**Kick-off: 400 A fusible busway plug switch**

Contractors put our busway up factory columns, then buy the tap-off elsewhere. We need our own three-pole fusible plug switch. It taps one fused branch circuit above head height and is switched from the floor with a hooked pole.

**Volume and cost:** 1,000 a year. Factory cost is to stay under 1,600 USD without fuses.

**Duty:** 600 V, 60 Hz, 400 A continuous, indoors at up to 40 °C, IP20. The supply can deliver 200 kA; the fuses let through a peak of about 50 kA. To UL 857: 25.4 mm through air and 50.8 mm over surfaces between phases, 25.4 mm to earth, or an insulating wall where less.

**Must fit:**
- Busway: runs upright; housing 190 mm wide; bars 6.35 mm thick at 46 mm centres, edges 28 mm behind the face; rails 12 mm wide and 32 mm deep along both sides. Each outlet has openings for a locating nose and an interlock.
- Fuses: UL Class R, 400 A, 295 mm long, blades 41.3 x 6.35 mm. Other classes must not fit.
- One 600 kcmil cable per phase; 3 in conduit, cut on site; M12 drop rod.

**Limits:** 560 mm along the run, 650 mm across, 700 mm out from the busway's face, swinging handle included. 65 kg with fuses. Pole pull 300 N at most.

**Safety:**
- Switching speed must not depend on the operator. Open contacts stand at least 25 mm apart.
- Fuses are dead when OFF.
- When ON, the door stays shut except to a tool, and the plug can be neither fitted nor removed.
- OFF can be padlocked.
- Earth connects at least 3 mm before the phases.

**Means:** we have presses, machining, welding, sheet metal and assembly. Regular suppliers do castings, plastics and rubber, plating, painting, springs, extrusions, electrical components and fasteners.

## Design

**What the column and the fault ask for**

I start with the loads. At the 65 kg limit the plug weighs 638 N. Its centre sits about 300 mm out from the rails, so it pries with 638 x 0.3 = 191 Nm. A 50 kA peak pushes conductors 46 mm apart with 2e-7 x 50,000² / 0.046 = 10.9 N per mm of length, and conductors 115 mm apart with 4.3 N/mm. The steady 400 A sets the copper and the heat.

**Where the switch goes**

The fuses must be dead at OFF, so the switch comes first: busway, stab, switch, fuse, lug. The obvious layout stacks switch and fuses on one panel. A 228 mm switch base above a 295 mm fuse, with 25.4 mm at each end, takes 574 mm, and I have 560. So I lay the switch flat under the top, with its jaws toward the busway, and bend three link bars down to fuses that stand behind the door. The box becomes 500 mm wide, 466 deep and 461 high.

Poles stand 115 mm apart, which suits the 66 mm fuses and leaves room for phase barriers. The stabs must be at 46 mm, so the line bars converge at the back. The closest of them keep about 26 mm of air.

**Copper**

Bars are half-hard copper, 38 x 6.35 mm. That thickness matches both bus bar and fuse blade, so one sprung clip serves as switch jaw, blade hinge and fuse clip. At two 6 mm mounting holes a bar keeps 26 x 6.35 = 165 mm², or 2.4 A/mm². The switch blade is 25 mm wide, 159 mm² and 2.5 A/mm². The square window for the crossbar splits it into about 92 mm² above, at the narrowest, and 56 mm² below. If the upper strand took everything it would see 4.4 A/mm², but only over some 25 mm of length.

The clip's two leaves are 44 x 2 mm. A coil spring on a shoulder bolt pinches them, so contact force doesn't hang on how hard somebody tightens a nut. Each stab is a pair of copper fingers backed by steel leaf springs, because copper that runs warm shouldn't be its own spring. A steel key in each load-side clip lets only the notched Class R blade in.

**Snap action**

A lever linked straight to the blades is cheapest. A hesitant operator who takes half a second then draws an arc for 30 cycles. I use a coil spring thrown over dead centre instead.

The spring acts between a fixed post 195 mm from the hub and a pin 92 mm from it. From OFF to dead centre it shortens by 132.1 - 103 = 29.1 mm. Wound from 4 mm wire to about 20 N/mm, with 10 mm already in it, its force climbs from 200 to 782 N. The spring's torque peaks near 32 Nm, and I allow 37 with friction. The lever turns 90 degrees, the first 28 free.

The lever has two arms, so the pole always pulls down. Opening, it pulls the eye at 205 mm. Closing, it pulls the eye at 150 mm. There, with the arm 22 degrees past level at the peak, it needs 37 / (0.15 x cos 22°) = 266 N. An arm of 102 mm would need 391 N.

The disc strikes a crank, and an insulating crossbar throws all three blades through 33 degrees. That leaves about 31 mm between blade and jaw. Two polyurethane buffers end the strokes. A horn on each blade leaves the jaw last and draws its arc down five notched steel plates.

**Interlocks**

The driver on the lever's shaft does most of this. Away from OFF, its rim holds a catch over an arm on the door; a screwdriver through the door turns that arm aside. With the door open, the catch's tooth drops into the driver and locks it OFF. The crossbar rocks a hook whose barb, at ON, stands about 5 mm behind the busway's face, so the plug can't go on or come off. A padlock through the short eye and the lock plate holds OFF.

**Holding on, and earth first**

Two steel saddles, 180 mm apart, span the back from end wall to end wall and sit on the rails. The upper pair of hooks shares 191 / 0.18 = 1,060 N, or 530 N each. Each hook also carries 160 N along the rail; at a friction of 0.15 that takes 1.07 kN of pinch. The toe gets 32/50 of the bolt's pull, so each M8 bolt needs about 2.5 kN. A 300 N pole pull on the long arm, up to 612 mm out from the rails, adds 184 Nm and 75 N a hook along the rail, which brings it to 4.1 kN. Even a class 4.6 M8 has a proof load of 8.2 kN. The hanger plate on top takes the M12 rod as a second support.

A bronze earth spring touches the housing about 28 mm before the plug is home. The stabs grip over the last 20 mm, though their flared tips may touch a few millimetres sooner.

**Insulation**

All live metal sits on glass-filled polyester (BMC). The switch and fuse bases hold the bars 42 mm off the steel. With an 8 mm slab and 5.5 mm bolt heads, 28.5 mm of air remains to earth. At the stab joints, bolts of neighbouring phases come within 17 mm, so the stab base puts a moulded wall between them. Sleeves shroud each stab until it is 12 mm inside the outlet. A clear polycarbonate shield closes off what stays live at OFF; the blades pass through 10 mm slots.

**Making a thousand a year**

The cost aim rules out drawn panels with their dies. Box and door are 2 mm DC01, laser cut, bent and powder coated. Going to 3 mm over 1.36 m² adds 10.7 kg and takes 57.0 kg past the limit. The bottom is its own piece, since the brake can't close so deep a U. Levers, cams and saddles are cut from plate and zinc plated, with pivots reamed.

The cost aim also settles the common clip. Twelve per plug is 12,000 a year, which pays for one stamping tool; 15 arc plates per plug pay for another. Bases and chute cheeks are moulded, so they get draft, ribs and hollow feet. Bars and fingers are laser cut and bent with radii of at least their own thickness. Hub, posts and bushes are turned. Lugs are sawn from an aluminium profile. I buy fuses, buffers, circlips, standard pins, rivets and screws.

**Order of assembly**

Weldments are coated first. Clips, stabs and lugs are bolted to their bars on the bench, metal to metal, so no current joint relies on plastic staying tight. The bars go onto the bases, then chutes and blades. The mechanism is built on the right wall, with a jig squeezing the spring. The switch goes under the top, followed by stab base, shield, hanger parts, fuse panel, walls and saddles. Fuses, door, catch, bottom and side box close it.

**Check against the brief**

- Size: met. 502 mm of 560 along the run, 579 of 650 across, 633 of 700 out with the lever at full reach.
- Mass: met, 57.0 kg of 65.
- Pole pull: 266 N by estimate, under 300; to be tested.
- Contact gap: met, about 31 mm against 25.
- Air between phases: met on drawn sizes only, at about 26 mm against 25.4, and by a wall at the stab joints. To earth: likewise at about 26 mm, where the stab bars pass the lower edge of the window in the back, and by the stab base's wall under the earth spring, which is only 19 mm from the outer line bars. The 0.6 mm to spare has to cover bends and bolt play; if a tolerance sum shows that it doesn't, the bars must be trimmed and the window cut lower. Surface distances and insulation: to be tested.
- Earth first: about 5 mm expected against 3; to be tested with the plug off centre.
- Busway, fuse, cable and drop-rod fits: met on nominal sizes, with stabs at 46 mm, clips for a 295 mm fuse, a 24 mm bore for the 22.7 mm cable and an M12 nut. The brief doesn't place the outlet's openings, so the nose and the interlock hook have to be checked against the busway's drawing. The conduit hole is cut on site.
- Interlocks, padlocking and dead fuses: met by layout. The line side stays live behind its shield.
- 400 A at 40 °C: to be tested. About 190 W over 1.36 m² at 5 W/m²K gives some 28 K inside.
- IP20: to be tested. Nothing is sealed.
- 200 kA: missed so far, and to be tested once the fuse clips are braced. A fault pushes each fuse clip sideways with about 4.3 x 244 / 2 = 525 N, and the clips have no side bracing. They hold only if the pulse is short. If it isn't, a fuse can leave its clip and arc inside the box, so the clips must be braced sideways before release. A brace on the blades has no room, as the fuse's caps reach almost to the clips. What has to be worked out is a brace that backs the clips' leaves and still lets them open for a blade. The model doesn't have it yet.
- Cost: not costed, so staying under 1,600 USD isn't shown. Parts and labour have to be priced at 1,000 a year before release.

The other weak spot is opening. When the blades part I estimate 31 Nm at the crank against 10 Nm of drag with greased contacts. Dry contacts could double the drag to 20 Nm. A spring that climbs only to 510 N would give 21 Nm there and use up the margin, and a blade that stalls in its jaw arcs at the operator's pace. That sets the main spring, and with it the lever's 150 mm short arm. Parting dry contacts is to be tested, and grease stays a service item. The buffers now take up to (200 + 782) / 2 x 0.0291 = 14.3 J a stroke, so their life is to be tested too.

design.py (build123d, millimetres) builds the pieces and their assembly, and ends with product, the parts list, where each made piece names the folder of its shop programs. Its other words: bodies: what moves as one, the first standing still; joins: how the copies of a body hold; joints: a tree, each at 0 in the pose drawn; after: joints that move first; stops: copies that meet at the end of a range; loops: pins that close a linkage; followers: pushed along until they touch; springs: their two ends; order: each copy with the way it comes from, and how far; show: about six seconds of the product at work; stands: false if it is held, hung or bolted down; mounted: what a wall, door or bench holds; set: formed after fitting; along: threaded on before the wire is fixed; pushed: stays until it is moved on; seat: steadied by a rider; yearly: how many are made in a year; spec: the ratings, loads, sizes and flows of such a product; tools: tool points with their payload; harnesses: wires and cables with their ends, holds and runs, cut to length. Part 1 of 2:

FILE: design.py
"""Fusible busway plug: three poles, 400 A, 600 V. Drawn shut and switched OFF."""
from math import atan2, degrees

from build123d import *


def polar(radius, angle):
    return Vector(radius, 0).rotate(Axis.Z, angle)


def bearing(v):
    return degrees(atan2(v.Y, v.X))


def both(xs, ys):
    """A pattern that is mirrored about x = 0."""
    return [(s * x, y) for s in (1, -1) for x in xs for y in ys]


# Box
T, R, FLANGE = 2, 4, 24  # sheet, inside bend radius, wall flanges
HALF, FRONT, BACK, FLOOR, TOP = 250, 4.5, 466, 14, 475
WRAP, SEAM, CEILING = 490, HALF - 14, TOP - T
CLEAR, PILOT = 6.6, 5  # holes for M6 bolts and ST6.3 tapping screws
SEAM_SCREWS = both([SEAM], [25 + 82 * i for i in range(6)])
BACK_SCREWS = both([SEAM], [175, 345, 425])
SILL_SCREWS = both([110, 200], [FLOOR + 16])
SPARE_SCREWS = [(437, 347), (437, 430)]
SPARE_HOLES = both([46, 107, 199], [161, 340])
BASE_ROWS = (188, 356)
BASE_SCREWS, SHIELD_SCREWS = both([70, 160], BASE_ROWS), both([218], [404])
PAN_SCREWS = [(194, 53), (194, 187), (194, 339)]
BOX_AT, BOX_W, BOX_H, BOX_D = Vector(395, 168), 138, 260, 55
BOX_SCREWS = both([56], [-BOX_H / 2 - 9, BOX_H / 2 + 9])

# Door
DOOR_L, DOOR_R, DOOR_H, DOOR_D = -HALF - 24, HALF + 3.5, TOP + 3.5, 18
DOOR_RIVETS, OVERRIDE = [(169, 232), (169, 267), (226, 267)], Vector(192, 231)
LUG_REACH, LUG_T, HINGE_Z = 10, 6, (70, 410)
HINGE_BORE, GRIP = 6.3, 2 * LUG_T + 1.6  # play for welded, coated lugs
HINGE = (-HALF - LUG_REACH, T + LUG_REACH)
ARM_Y, ARM_TOP, ARM_EYE, BRACKET_T, RETURN_L = 18, 8, 16, 3, 70  # override arm and bracket, fitted return springs
DOOR_OPEN, STAY_AT, STAY_PIN, STAY_RISE = 104, Vector(-110, 22), Vector(-20, 44), 8  # door stay
STAY_L = (STAY_PIN - HINGE - (STAY_AT - HINGE).rotate(Axis.Z, -DOOR_OPEN)).length

# Hanger, for a busway that runs along z
HANGER_W, HANGER_T, HANGER_Y, CHANNEL_TOP = 190, 3, 484, 502
HANGER_OUTLINE = [(-19, 331), (102, 331), (102, HANGER_Y), (-80, HANGER_Y), (-68, 414), (-19, 405)]
EMBOSS, EMBOSS_H = [(2, 348), (98, 348), (52, 468), (-12, 468)], 6
ROD_AT, HANGER_RIVETS, CHANNEL_SCREWS = (42, 378), both([66], [475]), both([76], [490])
BUS_FACE, BUS_EDGE, RAIL_W, RAIL_D = 537, 565, 12, 32
SADDLE_Z, HOOK_X, HOOK_HEEL, HOOK_SLIDE = (65, 245), HANGER_W / 2 + 6, 32, RAIL_W + 2
SADDLE_T, HOOK_T, SADDLE_HOLES, EARTH_AT = 4, 6, both([SEAM], [0, 40]), Vector(-200, 200)
SADDLE_BOLTS = [(x, z + v) for x, v in SADDLE_HOLES for z in SADDLE_Z]

# Current path
POLES, STABS = (-115, 0, 115), (-46, 0, 46)
BETWEEN = POLES[2] / 2
BAR_W, BAR_T, BAR_R = 38, 6.35, 8  # as thick as the bus bars and the UL 248-12 Class R fuse blades
CLIP_W, CLIP_T, CLIP_LOW, CLIP_HIGH, CLIP_MOUTH = 44, 2, 30, 48, 60
CLIP_BOLTS, BAR_BOLTS, NUT_BAR_T = (-11, 11), (-12.5, 12.5), 6  # clip to bar, along it; bar to base, across it
CLIP_SIDE, SHOULDER = BAR_T / 2 + CLIP_T, 25
CONTACT_L = SHOULDER - 2 * CLIP_SIDE
SLAB, STAND, FOOT_FLOOR = 8, 42, 5  # moulded bases
BASE_Z = CEILING - STAND
PIVOT, SPAN = Vector(235, BASE_Z - BAR_T - CLIP_HIGH), 115
JAW_Y, LINE_BOLT_Y, RISER_W = PIVOT.X + SPAN, 383, 32
STAB_Y, STAB_Z, STAB_W, STAB_GRIP, TAB_W = BACK + 26, 384, 40, 20, 50
STAB_SCREWS = both([133], [STAB_Z - 35, STAB_Z + 65])
CROSSBAR, SQUARE, THROW = Vector(55, -20), 25, 33
CHUTE_W, CHUTE_L, CHEEK_T, ARC_TAB = 50, 76, 3, 16
ARC_DROPS, CHEEK_SCREWS, CHEEK_REACH = [81 + 7 * i for i in range(5)], (-27, 27), 10
SWITCH_W, SHIELD_Y, SHIELD_Z, SHIELD_T = 356, 309, 254, 3
PAN_Y, PAN_TOP, TENON = 180, 398, 30
FUSE_L, FUSE_D, FUSE_BLADE, FUSE_Z, FUSE_SPAN = 295, 66, 41.3, 228, 244
FUSE_SEAT, NOTCH_W, NOTCH_D = CLIP_LOW + 4, 10.3, 26
FUSE_FACE, LINE_Z, LOAD_Z = PAN_Y - STAND, FUSE_Z + FUSE_SPAN / 2, FUSE_Z - FUSE_SPAN / 2
FUSE_BASE_W, FUSE_FEET = 82, both([176], [-26, 26])
FUSE_SCREWS = [(x, z + v) for z in (LINE_Z, LOAD_Z) for x, v in FUSE_FEET]
LUG_Z = LOAD_Z + 52
LUG = dict(width=36, tang=8, reach=13, bore=24, hole=10.5, screw=16)  # 600 kcmil, lug M10
EARTH_LUG = dict(width=20, tang=4, reach=8, bore=10, hole=6.4, screw=8)  # 3 AWG, lug M6
LUG_WAY, EARTH_WAY = [s["reach"] + 2 + s["bore"] / 2 for s in (LUG, EARTH_LUG)]  # from the bolt to the cable

# Lever; places on the right wall are (y, z)
HUB, TILT, LEVER_X, LEVER_T, JOGGLE = Vector(130, 237), 20, HALF + 9, 5, 12
LEVER_EDGE = [(-226, 19), (-40, 28), (0, 36), (40, 28), (170, 20)]
EYES, EYE_D, DOWELS = (-205, 150), 22, [polar(12.5, a) for a in (50, 140, 320)]
HUB_D, DISC_BUSH_D, BUSH_D, RING_D, RING_T, WAVE_H = 34, 38, 40, 68, 3, 1.6
BUSH_SCREWS = [polar(27, a) for a in (30, -80)]
LATCH, PLATE_RIVET = Vector(36, 357), (36, 240)

# Snap mechanism and interlocks
FRAME_T, PLATE_T, CAM_T, PLAY, POST_D, PIN_D, PIVOT_D = 6, 4, 5, 0.3, 16, 10, 16
PLATE_X, DISC_X = HALF - T - FRAME_T, 229
CAM_X, LATCH_X = DISC_X - PLAY - CAM_T, PLATE_X - PLATE_T - 0.2
HUB_L, POST_L = LEVER_X - CAM_X - CAM_T, PLATE_X - CAM_X - CAM_T
SNAP, DEAD_CENTRE, FREE_TRAVEL = 62, 36, 28  # degrees from OFF: of the disc, and of the lever before it meets the disc
SWING, SPRING_ARM = SNAP + FREE_TRAVEL, 292
DRIVER_R, DOG_R, STOP_ANGLE = 56, 42, 170
ABUTMENT, ROD_PIN = HUB + polar(195, SPRING_ARM - DEAD_CENTRE), HUB + polar(92, SPRING_ARM)
STRUT, ROD_SHOULDER, ROD_W, KNUCKLE_D = ROD_PIN - ABUTMENT, 38, 18, 20
MAIN_L = round(STRUT.length - ROD_SHOULDER - KNUCKLE_D / 2 - CAM_T, 2)
CRANK_ARM, CRANK_EAR, CRANK_BACK = bearing(HUB - PIVOT) - 4, 24, 12  # the disc has most leverage while the blades are in the jaws
CRANK_PIN = polar(105, CRANK_ARM)
BUFFER_D, BUFFER_L, BUFFER_POST_D = 40, 32, 13  # ISO 10069-1 elastomer springs take the blow of the snap
BUFFERS = [PIVOT + Vector(80, -CRANK_EAR - BUFFER_D / 2).rotate(Axis.Z, CRANK_ARM - THROW), PIVOT + Vector(62, CRANK_BACK + BUFFER_D / 2 + PLAY)]
CATCH, ROCKER = HUB + Vector(-62, DRIVER_R + 1), Vector(486, 290)
POSTS = [PIVOT, CATCH, ABUTMENT, HUB + polar(DOG_R, STOP_ANGLE), LATCH + Vector(24, 0)]
BAR_PINS = [x + s * (BAR_T / 2 + 2.2) for x in POLES for s in (-1, 1)]
GUIDE_X = BETWEEN + 2.2
GUIDE_RIVETS = [(GUIDE_X + 26, ROCKER.Y + v) for v in (-10, 10)]

FLIP = Rot(180, 0, 0)


def side(x, at=(0, 0), angle=0):
    """A place on a plane like the right wall, looking right."""
    return Plane.YZ.offset(x).location * Pos(*at) * Rot(0, 0, angle)


def front(y, at=(0, 0)):
    """A place on a plane like the door, looking forward."""
    return Plane.XZ.offset(-y).location * Pos(*at)


def outline(points, radius=0):
    with BuildSketch() as sketch:
        with BuildLine():
            Polyline(*points, close=True)
        make_face()
        if radius:
            fillet(sketch.vertices(), radius)
    face = sketch.face()
    return face if face.normal_at().Z > 0 else -face


def bent(plane, middle, start, end, t=T, r=R, mode=Mode.ADD):
    """Sheet that is bent along a middle line, from start to end along the plane's normal."""
    with BuildSketch(plane.offset(start)) as section:
        with BuildLine():
            FilletPolyline(*middle, radius=r + t / 2)
        trace(line_width=t)
    extrude(section.sketch, end - start, dir=plane.z_dir, mode=mode)


def holes(plane, points, d, depth=1200):
    """Holes that reach depth / 2 to each side of the plane."""
    with Locations(*[plane.location * Pos(*p) for p in points]):
        Cylinder(d / 2, depth, mode=Mode.SUBTRACT)


def block(xs, ys, zs, mode=Mode.ADD):
    with Locations((min(xs), min(ys), min(zs))):
        Box(*[abs(b - a) for a, b in (xs, ys, zs)], align=Align.MIN, mode=mode)


def flat(points, t, radius=0, bores=()):
    """A flat piece, with holes given as (diameter, places)."""
    with BuildPart() as p:
        extrude(outline(points, radius), t)
        for d, places in bores:
            holes(Plane.XY, places, d)
    return p.part


def turned(steps, bore=0):
    """A round piece of (diameter, from, to) steps along z."""
    with BuildPart() as p:
        with BuildSketch(Plane.XZ):
            for d, start, end in steps:
                with Locations((bore / 2, start)):
                    Rectangle((d - bore) / 2, end - start, align=Align.MIN)
        revolve(axis=Axis.Z)
    return p.part


# ---- Box and door
def make_body():
    with BuildPart() as p:
        bent(Plane.YZ, [(FRONT, TOP - T / 2), (BACK - T / 2, TOP - T / 2), (BACK - T / 2, FLOOR + T + R)], -WRAP / 2, WRAP / 2)
        holes(Plane.XY, SEAM_SCREWS, CLEAR)
        holes(Plane.XY, BASE_SCREWS + SHIELD_SCREWS, PILOT)
        holes(Plane.XY, SPARE_HOLES, 5)
        holes(Plane.XY, [ROD_AT], 24)
        holes(Plane.XZ, BACK_SCREWS + SADDLE_BOLTS, CLEAR)
        holes(Plane.XZ, STAB_SCREWS + SILL_SCREWS, PILOT)
        holes(Plane.XZ, GUIDE_RIVETS, 5.2)
        with BuildSketch(Plane.XZ.offset(-BACK)):  # one window for all three phases, and the interlock's slot
            with Locations((0, STAB_Z + 12)):
                RectangleRounded(244, 126, 6)
            with Locations((BETWEEN, ROCKER.Y)):
                Rectangle(6, 44)
        extrude(amount=T, mode=Mode.SUBTRACT)
    return p.part


def make_bottom():  # apart from the body, as the brake can't close so deep a U
    with BuildPart() as p:
        y, z = BACK + T / 2, FLOOR + T / 2
        bent(Plane.YZ, [(T, z), (y, z), (y, FLOOR + T + FLANGE)], -WRAP / 2, WRAP / 2)
        holes(Plane.XY, SEAM_SCREWS, CLEAR)
        holes(Plane.XY, [STAY_PIN], 6.2)
        holes(Plane.XZ, SILL_SCREWS, CLEAR)
    return p.part


def end_wall(s):
    x, edge, y = s * (HALF - T / 2), s * (HALF - FLANGE), BACK - 1.5 * T
    low, high, corner = FLOOR + 1.5 * T, CEILING - T / 2, R + T / 2
    with BuildPart() as p:
        bent(Plane.XZ, [(edge, low), (x, low), (x, high), (edge, high)], corner - y, -FRONT)
        bent(Plane.XY, [(x, FRONT), (x, y), (edge, y)], low + corner, high - corner)
        holes(Plane.XY, SEAM_SCREWS, PILOT)
        holes(Plane.XZ, BACK_SCREWS, PILOT)
        holes(Plane.XZ, SADDLE_BOLTS, CLEAR)
        holes(Plane.YZ, PAN_SCREWS, CLEAR)
    return p.part


def make_left_wall():
    return end_wall(-1)


def make_right_wall():
    with BuildPart() as p:
        add(end_wall(1))
        holes(Plane.YZ, [HUB], BUSH_D + 0.5)
        holes(Plane(side(0, HUB, TILT)), BUSH_SCREWS, 5.5)
        holes(Plane.YZ, [LATCH, PLATE_RIVET], 6.2)
        holes(Plane.YZ, SPARE_SCREWS, PILOT)
        holes(Plane(side(0, BOX_AT)), BOX_SCREWS, 3.8)
        with BuildSketch(side(HALF, BOX_AT)):  # cable way into the side box
            RectangleRounded(BOX_W - 36, BOX_H - 36, 12)
        extrude(amount=-T, mode=Mode.SUBTRACT)
    return p.part


def make_door():
    m, corner = T / 2, R + T
    with BuildPart() as p:
        bent(Plane.XY, [(DOOR_L + m, DOOR_D), (DOOR_L + m, m), (DOOR_R - m, m), (DOOR_R - m, DOOR_D)], corner, DOOR_H - corner)
        bent(Plane.YZ, [(DOOR_D, m), (m, m), (m, DOOR_H - m), (DOOR_D, DOOR_H - m)], DOOR_L + corner, DOOR_R - corner)
        for z in (0, DOOR_H - T):  # ears close the corners down to a bend relief
            block((DOOR_L, DOOR_R), (corner, DOOR_D), (z, z + T))
        for x in (DOOR_L, DOOR_R - T):
            block((x, x + T), (corner, DOOR_D), (T + 0.5, DOOR_H - T - 0.5))
        block((LATCH_X - 2, DOOR_R), (0, corner), (LATCH.Y - 2, LATCH.Y + 32), Mode.SUBTRACT)
        holes(Plane.XZ, DOOR_RIVETS, 4.2)
        holes(Plane.XZ, [OVERRIDE], 10)
    return p.part


def make_hinge_lug():
    with BuildPart() as p:
        with BuildSketch():
            Circle(8)
            Rectangle(LUG_REACH, 16, align=(Align.MIN, Align.CENTER))
            Circle(HINGE_BORE / 2, mode=Mode.SUBTRACT)
        extrude(amount=LUG_T)
    return p.part


HINGE_PIN = [(11, -2, 0), (5.9, 0, GRIP), (5, GRIP, GRIP + 0.75), (5.9, GRIP + 0.75, GRIP + 3)]  # grooved to DIN 6799


def make_hinge_pin():
    return turned(HINGE_PIN)


def make_door_stay():
    """The end of its slot stops the door before the door's edge can lever on the wall"""
    m, near = PLATE_T / 2, (STAY_PIN - STAY_AT).length - 3
    with BuildPart() as p:
        bent(Plane.XZ, [(-20, m + STAY_RISE), (26, m + STAY_RISE), (56, m), (STAY_L + 20, m)], -20, 20, PLATE_T, PLATE_T)
        with BuildSketch():
            SlotCenterPoint((STAY_L / 2, 0), (STAY_L, 0), 30)
            SlotCenterPoint(((near + STAY_L) / 2, 0), (STAY_L - 0.5, 0), PIVOT_D + 1, mode=Mode.SUBTRACT)
        extrude(amount=STAY_RISE + PLATE_T, mode=Mode.INTERSECT)
        holes(Plane.XY, [(0, 0)], PIVOT_D + PLAY)
    return p.part


def make_stay_lug():
    return flat([(-35, T - STAY_AT.Y), (35, T - STAY_AT.Y), (10, 12), (-10, 12)], PLATE_T, bores=[(6.2, [(0, 0)])])


def make_side_box():
    v, m = (BOX_H - T) / 2, T / 2
    with BuildPart() as p:
        bent(Plane.YZ, [(-v - 17, m), (-v, m), (-v, BOX_D - m), (v, BOX_D - m), (v, m), (v + 17, m)], -BOX_W / 2, BOX_W / 2, r=T)
        holes(Plane.XY, BOX_SCREWS, 5.5)
    return p.part


def make_side_box_end():
    with BuildPart() as p:
        Box(T, BOX_H - 2 * T, BOX_D - T, align=(Align.CENTER, Align.CENTER, Align.MIN))
        fillet(p.edges().filter_by(Axis.X).group_by(Axis.Z)[-1], T)
    return p.part


def make_pan():
    left, right, y = 1.5 * T - HALF, PLATE_X - T / 2, PAN_Y + T / 2
    with BuildPart() as p:
        bent(Plane.XY, [(left, y + FLANGE), (left, y), (right, y), (right, y + FLANGE)], 35, PAN_TOP)
        block((CAM_X - 12, HALF), (0, BACK), (200, PAN_TOP), Mode.SUBTRACT)  # room for the mechanism
        block((PLATE_X - 60, PLATE_X + 5), (PAN_Y, PAN_Y + T), (PAN_TOP, PAN_TOP + TENON))  # tenon
        with BuildSketch(front(PAN_Y, (0, FUSE_Z - 11))):  # the cables come forward through it to the lugs
            RectangleRounded(324, 210, 10)
        extrude(amount=-T, mode=Mode.SUBTRACT)
        holes(Plane.YZ, PAN_SCREWS, PILOT)
        holes(Plane.XZ, FUSE_SCREWS, PILOT)
        holes(Plane.XZ, [EARTH_AT], CLEAR)
        holes(Plane.XZ, [EARTH_AT + Vector(0, EARTH_WAY)], EARTH_LUG["bore"] + 3)
    return p.part


# ---- Hanger and earth
def emboss(z):
    with BuildPart() as p:
        with BuildSketch(Plane.XY.offset(z)):
            add(outline(EMBOSS, 16))
            offset(amount=EMBOSS_H)
        extrude(amount=EMBOSS_H, taper=45)
    return p.part


def hanger_blank():
    with BuildSketch() as sketch:
        add(outline(HANGER_OUTLINE))
        inside, *corners = sketch.vertices().sort_by_distance(HANGER_OUTLINE[-1])
        fillet(corners, 2)
        fillet(sketch.vertices().sort_by_distance(inside)[0], 16)
    return sketch.face()


def make_hanger_plate():
    with BuildPart() as p:
        extrude(hanger_blank(), HANGER_T)
        add(emboss(HANGER_T))
        add(emboss(0), mode=Mode.SUBTRACT)
        holes(Plane.XY, [ROD_AT], 13)
        holes(Plane.XY, HANGER_RIVETS, 5.2)
    return p.part


def make_hanger_angle():
    y, z = HANGER_Y + 1.5 * HANGER_T, TOP - HANGER_T / 2
    with BuildPart() as p:
        bent(Plane.YZ, [(BACK, z), (y, z), (y, CHANNEL_TOP - 5)], -88, 88, HANGER_T, HANGER_T)
        holes(Plane.XY, HANGER_RIVETS, 5.2)
        holes(Plane.XZ, CHANNEL_SCREWS, CLEAR)
    return p.part


def make_hanger_channel():
    y, z = HANGER_Y + HANGER_T - T / 2, CHANNEL_TOP - T / 2
    with BuildPart() as p:
        bent(Plane.YZ, [(y, TOP + HANGER_T), (y, z), (BUS_FACE, z)], -HANGER_W / 2, HANGER_W / 2, r=T)
        for s in (-1, 1):
            block((s * 27, s * 57), (BACK, BUS_FACE), (TOP, TOP + 7), Mode.SUBTRACT)
        block((-62, 62), (BUS_FACE - 4, BUS_FACE), (TOP, CHANNEL_TOP), Mode.SUBTRACT)  # clears the housing's face
        holes(Plane.XZ, CHANNEL_SCREWS, CLEAR)
    return p.part


def make_earth_spring():
    """Drawn free. The housing spreads two fingers a side by 4, which centre and earth the plug before the stabs meet its bars."""
    x, y = (HANGER_W + T) / 2, HANGER_Y + 2 * HANGER_T + T / 2
    leg = [(x, y), (x, 546), (x - 4.5, 559), (x + 4, 570)]
    with BuildPart() as p:
        bent(Plane.XY, [(-u, v) for u, v in leg[::-1]] + leg, 450, CHANNEL_TOP - 5)
        block((-HALF, HALF), (508, 580), (484, CHANNEL_TOP), Mode.SUBTRACT)
        block((-HALF, HALF), (508, 580), (466, 468), Mode.SUBTRACT)
        holes(Plane.XZ, CHANNEL_SCREWS, CLEAR)
    return p.part


def make_saddle():
    """A beam from end wall to end wall that sits on the busway's rails"""
    m, depth, end, reach = SADDLE_T / 2, BUS_FACE - BACK, WRAP / 2, HOOK_X + HOOK_HEEL + HOOK_SLIDE + 3
    half = [(end, 0), (end, 16), (reach, depth - 13), (reach, depth)]
    with BuildPart() as p:
        bent(Plane.YZ, [(m, 52), (m, -20), (depth - m, -20), (depth - m, 20)], -HALF, HALF, SADDLE_T, 6)
        extrude(outline(half + [(-x, y) for x, y in half[::-1]]), 60, both=True, mode=Mode.INTERSECT)
        block((30 - end, end - 30), (0, SADDLE_T), (10, 52), Mode.SUBTRACT)
        holes(Plane.XZ, SADDLE_HOLES, 7)
        with BuildSketch(Plane.XZ.offset(-depth)):  # the hooks slide out to pass the rails
            with Locations(*both([HOOK_X + HOOK_SLIDE / 2], [0])):
                Rectangle(HOOK_SLIDE + 8.5, 8.5)
            with Locations(*both([HOOK_X + HOOK_HEEL], [0])):
                Rectangle(HOOK_T + 1, 9)
        extrude(amount=SADDLE_T, mode=Mode.SUBTRACT)
    return p.part


def make_rail_hook():
    """A toe clamp that rocks on its heel. The heel's tenon keeps it on the rail until the nut is backed off 4"""
    y, toe = RAIL_D + HOOK_T / 2, HANGER_W / 2 - RAIL_W - HOOK_X
    with BuildPart() as p:
        bent(Plane.XY, [(HOOK_HEEL, 0), (HOOK_HEEL, y), (toe, y)], -25, 25, HOOK_T, 9)
        with Locations((HOOK_HEEL, 0)):
            Box(HOOK_T, 2 * SADDLE_T, 8)
        holes(Plane.XZ, [(0, 0)], 9)
    return p.part


# ---- Insulators
def base(xs, ys, ribs, feet, clips, bores, notches=()):
    """A moulded slab on ribs and hollow feet, which sink the earthed screws away from live metal."""
    with BuildPart() as p:
        with BuildSketch():
            with Locations((0, sum(ys) / 2)):
                RectangleRounded(xs, ys[1] - ys[0], 6)
            for at in notches:
                with Locations(at):
                    Rectangle(3.4, 16, mode=Mode.SUBTRACT)
        extrude(amount=SLAB, taper=1)
        with BuildSketch(Plane.XY.offset(SLAB)):
            with Locations(*[(0, y) for y in ribs]):
                Rectangle(2 * max(feet)[0], 6)
        extrude(amount=24, taper=1.5)
        with Locations(*feet):
            Cone(13, 11.5, STAND, align=(Align.CENTER, Align.CENTER, Align.MIN))
            Cone(8.5, 7.5, STAND - FOOT_FLOOR, align=(Align.CENTER, Align.CENTER, Align.MIN), mode=Mode.SUBTRACT)
        holes(Plane.XY, feet, CLEAR)
        with Locations(*[(x, y + v) for x in POLES for y in clips for v in CLIP_BOLTS]):  # the joint bolts bear on the bars, in blind pockets
            Cone(7.5, 7.25, 6, align=(Align.CENTER, Align.CENTER, Align.MIN), mode=Mode.SUBTRACT)
        for d, places in bores:
            with Locations(*places):
                Cone(d / 2 + 0.1, d / 2, SLAB, align=(Align.CENTER, Align.CENTER, Align.MIN), mode=Mode.SUBTRACT)
    return p.part


def make_switch_base():
    bolts = [(x + u, y) for x in POLES for y in (PIVOT.X, LINE_BOLT_Y) for u in BAR_BOLTS]
    screws = [(x + u, JAW_Y + v) for x in POLES for u, v in both([CHUTE_W / 2 + CHEEK_REACH], CHEEK_SCREWS)]
    with BuildPart() as p:
        add(base(SWITCH_W, (172, 400), BASE_ROWS, BASE_SCREWS, (PIVOT.X, JAW_Y), [(CLEAR, bolts), (3.3, screws)]))
        with BuildSketch(Pos(0, SHIELD_Y)):  # groove for the shield's front
            Rectangle(SWITCH_W - 12, SHIELD_T + 2)
        extrude(amount=3.5, taper=10, mode=Mode.SUBTRACT)
        with BuildSketch(Pos(0, SHIELD_Y, SLAB)):  # rib that carries it on to the ceiling
            Rectangle(SWITCH_W - 4, 6)
        extrude(amount=STAND - SLAB - 3, taper=1.5)
    return p.part


def make_fuse_base():
    edges = (-FUSE_BASE_W / 2, FUSE_BASE_W / 2)
    return base(384, edges, (-26, 26), FUSE_FEET, [0], [(CLEAR, [(x + u, 0) for x in POLES for u in BAR_BOLTS])], both([BETWEEN], edges))


def make_stab_base():
    """A cell for each phase's joint, and a sleeve that shrouds each stab all round until it is 12 inside the outlet."""
    depth, wall, reach = STAB_Y - BACK + 11, 4, BUS_FACE - BACK + 12
    with BuildPart() as p:
        with BuildSketch(Pos(0, -14)):
            RectangleRounded(288, 140, 6)
        extrude(amount=FOOT_FLOOR, taper=1)
        with BuildSketch(Pos(0, -12)):
            RectangleRounded(212, 96, 8)
        extrude(amount=depth + FOOT_FLOOR, taper=2)
        with BuildSketch(Pos(0, -12)):
            RectangleRounded(212 - 2 * wall, 96 - 2 * wall, 4)
            with GridLocations(STABS[2], 0, 2, 1):
                Rectangle(3, 96, mode=Mode.SUBTRACT)
        extrude(amount=depth, taper=2, mode=Mode.SUBTRACT)
        with BuildSketch(Plane.XY.offset(depth + FOOT_FLOOR)):
            with GridLocations(STABS[2], 0, 3, 1):
                RectangleRounded(31, TAB_W + 8, 4)
        extrude(amount=reach - depth - FOOT_FLOOR, taper=1)
        for width, height in ((23, STAB_W + 3), (BAR_T + 1.2, TAB_W + 1.5)):  # its grooves brace the line bar against the pull of a fault
            with BuildSketch(Plane.XY.offset(depth)):
                with GridLocations(STABS[2], 0, 3, 1):
                    Rectangle(width, height)
            extrude(amount=reach - depth, taper=0.6, mode=Mode.SUBTRACT)
        holes(Plane.XY, [(x, STAB_Z - z) for x, z in STAB_SCREWS], CLEAR)
    return p.part


def make_chute_cheek():
    with BuildPart() as p:
        with BuildSketch():
            Rectangle(CHUTE_L, ARC_DROPS[-1] + 8, align=(Align.CENTER, Align.MAX))
            with Locations(*[(0, -drop) for drop in ARC_DROPS]):
                Rectangle(ARC_TAB + 0.2, T + 0.2, mode=Mode.SUBTRACT)
        extrude(amount=CHEEK_T)
        with BuildSketch(Pos(0, -2, CHEEK_T)):  # feet
            with Locations(*[(u, 0) for u in CHEEK_SCREWS]):
                Rectangle(20, 4)
        extrude(amount=12, taper=0.5)
        with BuildSketch(Plane.XZ):
            with Locations(*[(u, CHEEK_REACH + 3) for u in CHEEK_SCREWS]):
                Trapezoid(4.8, 11, 89, rotation=180)
        extrude(amount=4, mode=Mode.SUBTRACT)
    return p.part


def make_arc_plate(staked=True):
    """The blade's tip runs down its V. Its tabs are spread over the cheeks, which makes the chute one cartridge."""
    w, v, tab = CHUTE_W / 2, CHUTE_L / 2, ARC_TAB / 2
    end = [(w + CHEEK_T + u, tab + s) for u, s in ([(0, 0), (0, 1.5), (1.6, 1.5)] if staked else [(1, 0), (2, -1)])]
    half = [(1.5, 29), (5.5, 20), (5.5, -14), (9, -24), (w, -24), (w, -tab), *[(x, -y) for x, y in end], *end[::-1], (w, tab), (w, v)]
    return flat(half + [(-x, y) for x, y in half[::-1]], T)


def make_barrier():
    """Its two notches lap the slabs of the fuse bases."""
    v = (FUSE_SPAN - FUSE_BASE_W) / 2 + 7.8
    half = [(-105, 155), (-0.2, 155), (-0.2, v), (SLAB + 0.2, v), (SLAB + 0.2, v + 4), (20, v + 4)]
    return flat(half + [(x, -y) for x, y in half[::-1]], 3)


def make_line_shield():
    """Shuts in all that stays live at OFF; the blades and the busway hook pass its front in slots too narrow for a finger."""
    x, m, edge = 200, SHIELD_T / 2, SWITCH_W / 2
    leg, wall = [(x, SHIELD_Z), (x, CEILING - m), (HALF - FLANGE - 1, CEILING - m)], (SHIELD_Y - m, SHIELD_Y + m)
    with BuildPart() as p:
        bent(Plane.XZ, [(-u, v) for u, v in leg[::-1]] + leg, T + R - BACK, -SHIELD_Y - 3 * m, SHIELD_T, SHIELD_T)
        bent(Plane.YZ, [(JAW_Y, SHIELD_Z), (SHIELD_Y, SHIELD_Z), (SHIELD_Y, CEILING - 2)], 3 * m - x, x - 3 * m, SHIELD_T, SHIELD_T)
        block((-edge, edge), wall, (BASE_Z + 3, TOP), Mode.SUBTRACT)
        for s in (-1, 1):
            block((s * (edge - 9), s * (edge + 2)), wall, (BASE_Z - 1, TOP), Mode.SUBTRACT)
        for u in (*POLES, BETWEEN):
            block((u - 5, u + 5), wall, (SHIELD_Z + 26, TOP), Mode.SUBTRACT)
        holes(Plane.XY, SHIELD_SCREWS, CLEAR)
    return p.part


def make_crossbar():
    with BuildPart() as p:
        block((POLES[0] - 15, CAM_X + 11), (-SQUARE / 2, SQUARE / 2), (-SQUARE / 2, SQUARE / 2))
        holes(Plane.XY, [(x, 0) for x in BAR_PINS], 4)
    return p.part


# ---- Conductors
def make_contact_clip():
    """Switch jaw, blade hinge and fuse clip: a spring on a shoulder bolt pinches its half-hard, greased leaves."""
    x = CLIP_SIDE - CLIP_T / 2
    leaf = [(10, CLIP_T / 2), (10, 12), (x, 21), (x, CLIP_MOUTH), (x + 3.5, CLIP_MOUTH + 8)]
    with BuildPart() as p:
        bent(Plane.XZ, [(-u, v) for u, v in leaf[::-1]] + leaf, -CLIP_W / 2, CLIP_W / 2, CLIP_T, CLIP_T)
        holes(Plane.XY, [(0, v) for v in CLIP_BOLTS], CLEAR, 2 * CLIP_T)
        holes(Plane.YZ, [(0, CLIP_LOW), (0, CLIP_HIGH)], 6.2)
    return p.part


def make_nut_bar():
    return flat([(-6, -20), (6, -20), (6, 20), (-6, 20)], NUT_BAR_T, bores=[(6, [(0, v) for v in CLIP_BOLTS])])


def make_rejection_key():
    """Stands in a load clip up to its mouth, so that only a blade with the UL 248-12 Class R notch gets between the leaves."""
    w, top = NOTCH_W / 2 - 0.4, FUSE_SEAT + NOTCH_D - 0.2
    half = [(7.5, CLIP_T + NUT_BAR_T), (7.5, FUSE_SEAT), (w, FUSE_SEAT), (w, top - 3), (w - 2, top)]
    return flat(half + [(-u, v) for u, v in half[::-1]], CAM_T, bores=[(6.1, [(0, CLIP_LOW)])])


def stab_leaf(line, r):
    with BuildPart() as p:
        bent(Plane.XY, [(line[0][0], -12), *line], -STAB_W / 2, STAB_W / 2, CLIP_T, r)
        block((0, 20), (25, 120), (-1, 1), Mode.SUBTRACT)
        holes(Plane.YZ, [(0, v) for v in CLIP_BOLTS], CLEAR)
    return p.part


def make_stab_finger():
    x, mouth = CLIP_SIDE - CLIP_T / 2, BUS_EDGE + STAB_GRIP - STAB_Y
    return stab_leaf([(x, mouth), (x + 5, mouth + 8)], CLIP_T)


def make_stab_spring():
    """Drawn as on the bus bar: its tips press the fingers in the middle of their grip."""
    x = CLIP_SIDE + CLIP_T / 2
    return stab_leaf([(x, 14), (x + 2.5, 45), (x, BUS_EDGE + STAB_GRIP / 2 - STAB_Y)], 4 * CLIP_T)


def line_bar(way, pole, stab, riser, plan):
    """Runs flat from its jaw, and is folded down on edge, like the bus bar, for its stab. Epoxy covers all but the joints."""
    x, z, w, start = way * stab, BASE_Z - BAR_T / 2, BAR_W / 2, JAW_Y - CLIP_W / 2
    plan = [(pole - w, start), *plan[0], (stab + 15, riser + RISER_W), (stab + 27, riser + RISER_W), *plan[1], (pole + w, start)]
    with BuildPart() as p:
        extrude(Pos(0, 0, z) * outline([(way * u, y) for u, y in plan]), BAR_T / 2, both=True)
        bent(Plane.XZ, [(x + way * 20, z), (x, z), (x, STAB_Z)], -riser - RISER_W, -riser, BAR_T, BAR_R)
        block((x - BAR_T / 2, x + BAR_T / 2), (riser, STAB_Y + 33), (STAB_Z - TAB_W / 2, STAB_Z + TAB_W / 2))
        holes(Plane.XY, [(way * pole, JAW_Y + v) for v in CLIP_BOLTS], CLEAR)
        holes(Plane.XY, [(way * pole + u, LINE_BOLT_Y) for u in BAR_BOLTS], 6)
        holes(Plane.YZ, [(STAB_Y, STAB_Z + v) for v in CLIP_BOLTS], CLEAR)
    return p.part


def make_right_line_bar(way=1):
    return line_bar(way, POLES[2], STABS[2], 468, ([(96, 393), (61, 445)], [(93, 472), (93, 460), (134, 400)]))


def make_left_line_bar():
    return make_right_line_bar(-1)


def make_middle_line_bar():
    return line_bar(-1, 0, 0, 416, ([(-19, 400), (15, 416)], [(42, 420), (42, 404), (19, 384)]))


def make_link_bar():
    y, z = FUSE_FACE - BAR_T / 2, BASE_Z - BAR_T / 2
    with BuildPart() as p:
        bent(Plane.YZ, [(y, LINE_Z - CLIP_W / 2), (y, z), (PIVOT.X + CLIP_W / 2, z)], -BAR_W / 2, BAR_W / 2, BAR_T, BAR_R)
        for plane, at in ((Plane.XZ, LINE_Z), (Plane.XY, PIVOT.X)):
            holes(plane, [(0, at + v) for v in CLIP_BOLTS], CLEAR)
            holes(plane, [(u, at) for u in BAR_BOLTS], 6)
    return p.part


def make_load_bar():
    """The lug's barrel sits on its square end, and so can't turn."""
    w, bolt = BAR_W / 2, LUG_Z - LOAD_Z
    low, high = -CLIP_W / 2, bolt + LUG["reach"]
    bores = [(CLEAR, [(0, v) for v in CLIP_BOLTS]), (6, [(u, 0) for u in BAR_BOLTS]), (11, [(0, bolt)])]
    return flat([(-w, low), (w, low), (w, high), (-w, high)], BAR_T, bores=bores)


def lug_section(width, tang, reach, **_):
    end = 2 * width - reach
    return [(-reach, 0), (reach, 0), (reach, tang - width), (end, tang - width), (end, tang), (-reach, tang)]


def lug(way, width, tang, reach, bore, hole, screw):
    """Its set screw stands square to its bolt, so that tightening the cable doesn't swivel it."""
    with BuildPart() as p:
        with BuildSketch(Plane.YZ):
            add(outline(lug_section(width, tang, reach)))
        extrude(amount=width / 2, both=True)
        holes(Plane.XY, [(0, 0)], hole)
        holes(Plane.XY, [(0, way)], bore)
        holes(Plane.XZ.offset(-way - width), [(0, tang - width / 2)], screw, 2 * width)
    return p.part


def make_load_lug():
    return lug(LUG_WAY, **LUG)


def make_earth_lug():
    return lug(EARTH_WAY, **EARTH_LUG)


def make_moving_contact():
    """Its edge rises to a horn, which leaves the jaw last and draws the arc at the V of the plates."""
    half, tip, boss = 12.5, SPAN + CLIP_W / 2, SQUARE / 2 + 9
    u, v, _ = CROSSBAR
    edge = [(0, -half), (u - boss, -half), (u - boss, v - boss), (u + boss, v - boss), (tip, -12), (tip, 14), (90, -2), (60, half), (0, half)]
    with BuildPart() as p:
        with BuildSketch() as sketch:
            add(outline(edge))
            fillet(sketch.vertices().filter_by(lambda at: at.X > 1), 3)
            Circle(half)
            Circle(3.05, mode=Mode.SUBTRACT)
            with Locations(CROSSBAR):
                Rectangle(SQUARE + 0.4, SQUARE + 0.4, mode=Mode.SUBTRACT)
        extrude(amount=BAR_T)
    return p.part


def make_contact_spring():
    return turned([(10, 0, CONTACT_L)], 6.4)


# ---- Lever and snap mechanism
LEVER_LINE = [(u, LEVER_T / 2 + z) for u, z in [(-250, JOGGLE), (-44, JOGGLE), (-31, 0), (31, 0), (44, JOGGLE), (190, JOGGLE)]]
LEVER_OUTLINE = LEVER_EDGE + [(u, -v) for u, v in LEVER_EDGE[::-1]]
CHAIN_SLOTS = [(EYES[0], EYES[0] + 26), (EYES[1] - 14, EYES[1])]


def lever_rib(z):
    with BuildPart() as p:
        with BuildSketch(Pos(-70, 0, z)):
            SlotOverall(42, 14)
        extrude(amount=2, taper=45)
    return p.part


def make_lever():
    with BuildPart() as p:
        bent(Plane.XZ, LEVER_LINE, -40, 40, LEVER_T, LEVER_T)
        with BuildSketch() as sketch:
            add(outline(LEVER_OUTLINE))
            fillet(sketch.vertices().filter_by(lambda v: abs(v.X) > 100), 6)
            fillet(sketch.vertices().filter_by(lambda v: abs(v.X) < 1), 100)
        extrude(amount=JOGGLE + LEVER_T, mode=Mode.INTERSECT)
        add(lever_rib(JOGGLE + LEVER_T))
        add(lever_rib(JOGGLE), mode=Mode.SUBTRACT)
        holes(Plane.XY, [(u, 0) for u in EYES], EYE_D)
        holes(Plane.XY, [(CHAIN_SLOTS[0][1], 0)], EYE_D / 2)
        with BuildSketch():
            for a, b in CHAIN_SLOTS:
                SlotCenterPoint(((a + b) / 2, 0), (b, 0), 7)
        extrude(amount=JOGGLE + LEVER_T, mode=Mode.SUBTRACT)
        holes(Plane.XY, DOWELS, 4)
        with Locations((0, 0, LEVER_T)):
            CounterSinkHole(2.75, 5.6, counter_sink_angle=90)
    return p.part


def make_lock_plate():
    """At OFF a padlock's shackle goes in aslant, toward the lever's end, through the short eye and the tongue's slot"""
    u, m = EYES[1], PLATE_T / 2
    with BuildPart() as p:
        with BuildSketch() as sketch:
            add(outline([(-30, 30), (-30, -36), (42, -36), (70, -60), (u + 28, -60), (u + 28, -42), (u - 16, -42), (50, -12), (50, 30)]))
            fillet(sketch.vertices().group_by(Axis.X)[0], 30)
        extrude(amount=PLATE_T)
        bent(Plane.YZ, [(-60, m), (-38, m), (-19, m + JOGGLE), (12, m + JOGGLE)], u - 12, u + 28, PLATE_T, 6)
        holes(Plane.XY, [(0, 0)], BUSH_D + PLAY)
        with BuildSketch(Pos(u + 8, 0, JOGGLE)):
            SlotOverall(28, 11)
        extrude(amount=PLATE_T, mode=Mode.SUBTRACT)
        with Locations(*[(at.X, at.Y, PLATE_T) for at in BUSH_SCREWS]):
            CounterSinkHole(2.75, 5.6, counter_sink_angle=90)
    return p.part


HUB_BUSH = [(BUSH_D, DISC_X + CAM_T + 0.1 - HALF, 0), (RING_D, 0, RING_T), (BUSH_D, RING_T, LEVER_X - HALF - WAVE_H)]
HUB_STEPS = [(HUB_D - 0.1, 0, HUB_L)]
DISC_BUSH = [(DISC_BUSH_D, 0, CAM_T + 0.4)]  # longer than the disc is thick, so that the wave washer doesn't brake it
GROOVE = POST_L + CAM_T + PLAY
POST = [(PIN_D, -3.5, 0), (POST_D, 0, POST_L - 0.5), (PIN_D - 0.1, POST_L - 0.5, GROOVE), (8, GROOVE, GROOVE + 1.05), (PIN_D - 0.1, GROOVE + 1.05, GROOVE + 3.5)]
SHOULDER_PIN = [(KNUCKLE_D, -5, 0), (9, 0, CAM_T + 2 * PLAY), (7.95, CAM_T + 2 * PLAY, 2 * CAM_T + 2 * PLAY)]
BUFFER_POST = [(BUFFER_POST_D - 0.05, -4, BUFFER_L), (10, BUFFER_L, BUFFER_L + 1.25), (BUFFER_POST_D - 0.05, BUFFER_L + 1.25, BUFFER_L + 4)]
PIVOT_BUSH = [(22, -1.6, 0), (PIVOT_D - 0.2, 0, PLATE_T + 0.4)]
SPINDLE = [(12, -8.4, 0), (7.9, 0, 6.6), (5.95, 6.6, 10.6)]


def make_hub_bush():
    with BuildPart() as p:
        add(turned(HUB_BUSH, HUB_D))
        holes(Plane.XY, BUSH_SCREWS, 5.5)
    return p.part


def make_hub():
    with BuildPart() as p:
        add(turned(HUB_STEPS, 5))
        holes(Plane.XY, DOWELS, 4)
    return p.part


def make_disc_bush():
    return turned(DISC_BUSH, HUB_D)


def make_post():
    return turned(POST)


def make_buffer_post():
    return turned(BUFFER_POST)


def make_shoulder_pin():
    return turned(SHOULDER_PIN)


def make_pivot_bush():
    return turned(PIVOT_BUSH, 6.1)


def make_mechanism_plate():
    with BuildPart() as p:
        extrude(outline([(24, 225), (66, 26), (208, 26), (208, 300), (316, 392), (316, 428), (140, 428), (24, 392)], 8), FRAME_T)
        holes(Plane.XY, [HUB], BUSH_D + 0.2)
        holes(Plane(Pos(HUB) * Rot(0, 0, TILT)), BUSH_SCREWS, 5)
        holes(Plane.XY, POSTS, PIN_D + 0.2)
        holes(Plane.XY, BUFFERS, BUFFER_POST_D)
        holes(Plane.XY, [LATCH, PLATE_RIVET], 6.2)
        holes(Plane.XY, PAN_SCREWS[:2], CLEAR)
        holes(Plane.XY, PAN_SCREWS[2:], 6)
        block((PAN_Y - 0.5, PAN_Y + T + 0.5), (PAN_TOP - 0.5, TOP), (0, FRAME_T), Mode.SUBTRACT)  # takes the pan's tenon
    return p.part


def arc_slot(radius, start, sweep):
    with BuildSketch() as sketch:
        with BuildLine(mode=Mode.PRIVATE):
            arc = CenterArc((0, 0), radius, start + 0.55, sweep - 1.1)  # free at its sides, close at its ends
        SlotArc(arc, PIN_D + 1)
    extrude(sketch.sketch, CAM_T, both=True, mode=Mode.SUBTRACT)


def make_driver():
    """Turns with the lever: one slot stops it, one drives the disc, and the notch takes the door catch."""
    with BuildPart() as p:
        add(turned([(2 * DRIVER_R, 0, CAM_T)], 5.5))
        arc_slot(DOG_R, STOP_ANGLE, SWING)
        arc_slot(DOG_R, SPRING_ARM, FREE_TRAVEL)
        with BuildSketch(Pos(0, DRIVER_R)):  # undercut, so that a forced lever draws the tooth in
            Trapezoid(23, 11.5, 70, align=(Align.CENTER, Align.MAX))
        extrude(amount=CAM_T, mode=Mode.SUBTRACT)
        holes(Plane(Rot(0, 0, TILT)), DOWELS, 4)
    return p.part


def make_snap_disc():
    """Opening, its window strikes the crank pin 7 degrees past dead centre; the contacts part 22 and meet 11 degrees past it.
    The window is deep enough for the pin to run on while the buffers give."""
    off, on = bearing(PIVOT + CRANK_PIN.rotate(Axis.Z, -THROW) - HUB), bearing(PIVOT + CRANK_PIN - HUB) + SNAP
    window = outline([polar(68, off), polar(120, off), polar(120, on - 8), polar(90, on), polar(68, on)])
    rim, opening = offset(window, 13), offset(window, PIN_D / 2 + 0.05)
    with BuildPart() as p:
        with BuildSketch():
            Circle(29)
            add(rim)
            add(outline([polar(26, off - 70), polar(120, off - 6), polar(68, on + 10), polar(26, on + 70)]))
            add(outline([polar(r, SPRING_ARM + a) for r, a in [(26, -80), (92, -6), (92, 6), (26, 80)]]))
            with Locations(ROD_PIN - HUB):
                Circle(KNUCKLE_D / 2)
            add(opening, mode=Mode.SUBTRACT)
        extrude(amount=CAM_T)
        holes(Plane.XY, [(0, 0)], DISC_BUSH_D + 0.2)
        holes(Plane.XY, [ROD_PIN - HUB], 8)
        holes(Plane.XY, [polar(DOG_R, SPRING_ARM)], PIN_D)
    return p.part


def make_crank():
    arm = [Vector(u, v).rotate(Axis.Z, CRANK_ARM) for u, v in [(116, 12), (116, -CRANK_EAR), (58, -CRANK_EAR)]]
    with BuildPart() as p:
        add(flat([(-12, CRANK_BACK), (80, CRANK_BACK), (80, -44), *arm], CAM_T, 10, [(PIN_D, [(0, 0), CRANK_PIN])]))
        with Locations(CROSSBAR):  # long, as the blades hinge on the top and the crank on the wall
            Box(SQUARE + 2, SQUARE + 0.4, 3 * CAM_T, mode=Mode.SUBTRACT)
    return p.part


def make_spring_rod():
    end, fork = STRUT.length + 5, STRUT.length - 36
    half = [(-11, 7), (-4, 11), (ROD_SHOULDER - 8, 14), (ROD_SHOULDER, 14), (ROD_SHOULDER, ROD_W / 2), (end, ROD_W / 2), (end, 5.2), (fork, 5.2)]
    return flat(half + [(u, -v) for u, v in half[::-1]], CAM_T, bores=[(PIN_D, [(0, 0)])])


def make_spring_seat():
    with BuildPart() as p:
        with BuildSketch():
            RectangleRounded(30, 26, 3)
            Rectangle(ROD_W + 0.5, CAM_T + 0.5, mode=Mode.SUBTRACT)
        extrude(amount=CAM_T)
    return p.part


def make_main_spring():
    return turned([(29, 0, MAIN_L)], 21)


# ---- Latch and interlocks
def make_latch():
    edge = [(-66, 3), (-41, -9), (-36.5, -9), (-36.5, -2), (-28, -2), (-26, -10), (-12, -10), (-6, -18), (30, -18), (30, -8), (14, -8),
            (12, 13.4), (30, 13.4), (30, 24), (-32, 19), (-56, 15)]
    with BuildPart() as p:
        with BuildSketch() as sketch:
            add(outline(edge))
            fillet(sketch.vertices().filter_by(lambda v: v.X < -40), 7)
            with Locations((-47, 6)):  # eye for the pole or a padlock
                Circle(6, mode=Mode.SUBTRACT)
                SlotCenterPoint((4, 0), (9, 0), 4, mode=Mode.SUBTRACT)
        extrude(amount=PLATE_T)
        holes(Plane.XY, [(0, 0)], PIVOT_D)
        holes(Plane.XY, [(-20, -5)], 4)
    return p.part


def make_door_catch():
    """Not at OFF, the driver's rim keeps its hook over the door's arm; with the door open, its tooth locks the driver."""
    nose, hook = T - CATCH.X, ARM_Y - 2 - CATCH.X
    edge = [(nose, -64), (hook, -64), (hook, -53), (-40, -53), (-24, -33), (14, -14), (32, 12), (57, 12), (57, 1.5),
            (67, 1.5), (67, 15), (58, 24), (-5, 24), (-43, -6), (-58, -6), (-58, -40), (nose, -56)]
    return flat(edge, CAM_T, 1, [(PIN_D, [(0, 0)]), (4, [(-52, -11.7)])])


def make_return_spring():
    with BuildPart() as p:
        with BuildLine(Plane.XZ):  # hook
            leg = Line((4, 9), (4, 4))
            JernArc(leg @ 1, leg % 1, 4, -240)
        with BuildSketch(Pos(leg @ 0)):
            Circle(0.45)
        sweep()
        split(bisect_by=Plane.XY)  # its length counts to the middle of the wire
        mirror(about=Plane.XY.offset(RETURN_L / 2))
        add(turned([(9, 8, RETURN_L - 8)], 7))
    return p.part


def make_override_bracket():
    m = BRACKET_T / 2
    foot, y, top = T + m, ARM_Y - 3.4 - m, ARM_TOP + RETURN_L - 6.4 - m
    with BuildPart() as p:
        bent(Plane.YZ, [(ARM_Y + 5, top), (foot, top), (foot, 26), (y, 11), (y, -10 - m), (30, -10 - m)], -13, 22, BRACKET_T, BRACKET_T)
        block((-32, 43), (T, T + BRACKET_T), (29, 46))
        block((-32, -16), (T, T + BRACKET_T), (-8, 29))
        holes(Plane.XZ, [Vector(at) - OVERRIDE for at in DOOR_RIVETS], 4.2)
        holes(Plane.XZ, [(0, 0)], 8.2)
        holes(Plane.XY.offset(top), [(ARM_EYE, ARM_Y - 1)], 4, BRACKET_T)
    return p.part


def make_override_arm():
    edge = [(-13, -10), (0, -10), (27, -0.9), (46, -0.9), (46, ARM_TOP), (-13, ARM_TOP)]
    return flat(edge, PLATE_T, 1, [(6, [(0, 0)]), (4, [(ARM_EYE, ARM_TOP - 5)])])


def make_override_spindle():
    with BuildPart() as p:
        add(turned(SPINDLE))
        with Locations((0, 0, SPINDLE[0][1])):
            Box(14, 2, 4, mode=Mode.SUBTRACT)  # screwdriver slot
    return p.part


def make_busway_hook():
    """The crossbar rocks it, so that at ON its barb stands 5 behind the busway's face, inside the housing"""
    u, v, _ = PIVOT + CROSSBAR.rotate(Axis.Z, -THROW) - ROCKER
    gap = polar(SQUARE / 2 ** 0.5, 45 + THROW).Y + 0.05
    fork = [(u + 62, v + gap + 10), (u - 10, v + gap + 10), (u - 10, v + gap), (u + 50, v + gap), (u + 50, v - gap - 1), (u - 10, v - gap - 1), (u - 10, v - gap - 11)]
    barb = [(-120, -16), (16, -16), (30, -4), (58, -4), (58, -14), (67, -14), (67, 11), (30, 11), (16, 16), (-110, 16)]
    return flat(fork + barb, PLATE_T, 2, [(PIVOT_D, [(0, 0)])])


def make_guide_bracket():
    """Carries the busway hook; its nose, cranked away from the bus bars, finds the outlet's locating hole"""
    with BuildPart() as p:
        bent(Plane.XY, [(38, 2), (2, 2), (2, 40), (17, 66), (17, 104)], -20, 20, PLATE_T, PLATE_T)
        for s in (-1, 1):
            block((0, 20), (33, 104), (s * 6, s * 20), Mode.SUBTRACT)
        chamfer(p.edges().filter_by(Axis.X).group_by(Axis.Y)[-1], 4)
        holes(Plane.YZ, [(ROCKER.X - BACK, 0)], 6.2)
        holes(Plane.XZ, [(x - GUIDE_X, z - ROCKER.Y) for x, z in GUIDE_RIVETS], 5.2)
    return p.part


# ---- Bought parts
def make_fuse():
    """UL 248-12 Class R, with the rejection notch in one blade. The blades are 48 long, so the caps reach almost to the clips."""
    with BuildPart() as p:
        add(turned([(FUSE_D, -99.5, -65), (FUSE_D - 2, -65, 65), (FUSE_D, 65, 99.5)]))
        Box(BAR_T, FUSE_BLADE, FUSE_L)
        with Locations((0, FUSE_BLADE / 2, -FUSE_SPAN / 2)):
            Box(BAR_T, 2 * NOTCH_D, NOTCH_W, mode=Mode.SUBTRACT)
    return p.part


def pan_screw(d, length, head, height):
    with BuildPart() as p:
        add(turned([(d, -length, 0), (head, 0, height)]))
        fillet(p.edges().sort_by(Axis.Z)[-1], 0.6 * height)
        with Locations((0, 0, height)):
            for angle in (0, 90):
                Box(d, d / 5, height, rotation=(0, 0, angle), mode=Mode.SUBTRACT)
    return p.part


def socket_screw(d, length, head=0):
    """A set screw, or a countersunk screw."""
    with BuildPart() as p:
        add(turned([(d, -length, 0)]))
        if head:
            Cone(d / 2, head / 2, (head - d) / 2, align=(Align.CENTER, Align.CENTER, Align.MAX))
        with BuildSketch():
            RegularPolygon(0.3 * d, 6)
        extrude(amount=-0.4 * d, mode=Mode.SUBTRACT)
    return p.part


def shoulder_bolt():
    with BuildPart() as p:
        add(turned([(5, -SHOULDER - 9.5, -SHOULDER), (6, -SHOULDER, 0), (10, 0, 4.5)]))
        with BuildSketch(Plane.XY.offset(4.5)):
            RegularPolygon(1.5, 6, major_radius=False)
        extrude(amount=-2.4, mode=Mode.SUBTRACT)
    return p.part


def nut(d, flats, height):
    with BuildPart() as p:
        with BuildSketch():
            RegularPolygon(flats / 2, 6, major_radius=False)
            Circle(d / 2, mode=Mode.SUBTRACT)
        extrude(amount=height)
    return p.part


def hex_bolt(d, length, flats, height, washer=0):
    with BuildPart() as p:
        add(Pos(0, 0, washer) * nut(d, flats, height))
        add(turned([(d, washer - length, washer + height)]))
        if washer:
            add(turned([(2.2 * d, 0, washer)]))
    return p.part


def carriage_bolt():
    with BuildPart() as p:
        add(turned([(8, -55, 0), (20, 0, 4.5)]))
        fillet(p.edges().sort_by(Axis.Z)[-1], 4)
        block((-4, 4), (-4, 4), (-5, 0))
    return p.part


def cable_clip():
    with BuildPart() as p:
        block((-9.5, 9.5), (-9.5, 9.5), (-4.5, -3))
        block((-4, 4), (-5, 5), (-3, 4))
        holes(Plane.XZ, [(0, 0)], 4.8)
    return p.part


def rivet(d, grip):
    with BuildPart() as p:
        add(turned([(1.75 * d, -grip - 0.6 * d, -grip), (d, -grip, 0), (1.75 * d, 0, 0.6 * d)]))
        rims = p.edges().filter_by(GeomType.CIRCLE).sort_by(Axis.Z)
        fillet([rims[0], rims[-1]], 0.55 * d)
        holes(Plane.XY.offset(0.6 * d), [(0, 0)], d / 2, 2)  # dimple
    return p.part

# ---- Places
CLIPS = ([Pos(x, y, BASE_Z - BAR_T) * FLIP for y in (JAW_Y, PIVOT.X) for x in POLES]  # 1-3 jaws, 4-6 hinges
         + [front(FUSE_FACE - BAR_T, (x, z)) for z in (LINE_Z, LOAD_Z) for x in POLES])  # 7-12 fuse clips
MOUNTS = [Pos(0, LINE_BOLT_Y - JAW_Y) * at for at in CLIPS[:3]] + CLIPS[3:]
LEAVES = [Pos(x, STAB_Y, STAB_Z) * Rot(0, a, 0) for x in STABS for a in (0, 180)]
STAB_BOLTS = [side(x, (STAB_Y, STAB_Z + v)) for x in STABS for v in CLIP_BOLTS]
LUGS = [front(FUSE_FACE - BAR_T, (x, LUG_Z)) for x in POLES]
LUG_SCREW, EARTH_SCREW = [front(2 * s["width"] - s["reach"] + 4, (0, s["tang"] - s["width"] / 2)) * FLIP for s in (LUG, EARTH_LUG)]
PINCHES = [at * side(0, (0, CLIP_HIGH if i // 3 == 1 else CLIP_LOW)) for i, at in enumerate(CLIPS)]
CHEEKS = [Pos(x, JAW_Y, BASE_Z) * Rot(0, 0, a) * side(CHUTE_W / 2) for x in POLES for a in (0, 180)]
HOOKS = [Pos(0, BUS_FACE, z) * Rot(0, a, 0) * Pos(HOOK_X, 0) for z in SADDLE_Z for a in (0, 180)]
AT_BAR = Pos(0, PIVOT.X, PIVOT.Y) * Rot(-THROW, 0, 0) * Pos(0, CROSSBAR.X, CROSSBAR.Y)
AT_STRUT = side(CAM_X + CAM_T / 2, ABUTMENT, bearing(STRUT)) * side(ROD_SHOULDER)
AT_BOX, AT_EARTH = side(HALF, BOX_AT), front(PAN_Y - EARTH_LUG["tang"], EARTH_AT) * Rot(0, 180, 0)
AT_STAY, AT_STAY_PIN = [Pos(at.X, at.Y, FLOOR + T) for at in (STAY_AT, STAY_PIN)]
BONDS = [side(T + 1.5 - HALF, (70, 300)), front(T + 1.5, (60 - HALF, 300)) * FLIP]  # studs of the door's earth wire
WIRE_CLIPS = [Pos(0, 0, -70) * at * Pos(0, 0, 3) for at in BONDS]
CATCH_EYE, LATCH_EYE = Vector(CAM_X + CAM_T / 2, CATCH.X - 52, CATCH.Y - 7.3), Vector(LATCH_X + 2, LATCH.X - 20, LATCH.Y - 9.8)
RETURNS = [Plane((CATCH_EYE + LATCH_EYE) / 2, z_dir=LATCH_EYE - CATCH_EYE).offset(-RETURN_L / 2).location,
           Pos(OVERRIDE.X + ARM_EYE, ARM_Y + 3, OVERRIDE.Y + ARM_TOP - 5.2) * Rot(0, 0, 90)]

if __name__ == "__main__":
    screw, clip, cheek, plate = pan_screw(6.3, 13, 12, 4.6), make_contact_clip(), make_chute_cheek(), make_arc_plate()
    nut_bar, spring, cross_bolt, lock_nut = make_nut_bar(), make_contact_spring(), shoulder_bolt(), nut(6, 10, 7)
    long_sems, short_sems, tapper = hex_bolt(6, 25, 10, 4, 1.5), hex_bolt(6, 16, 10, 4, 1.5), pan_screw(4.2, 13, 8, 3.5)
    assembly = Compound(children=[
        make_body(),  # Body-1
        make_bottom(),  # Bottom-1
        make_left_wall(),  # Left wall-1
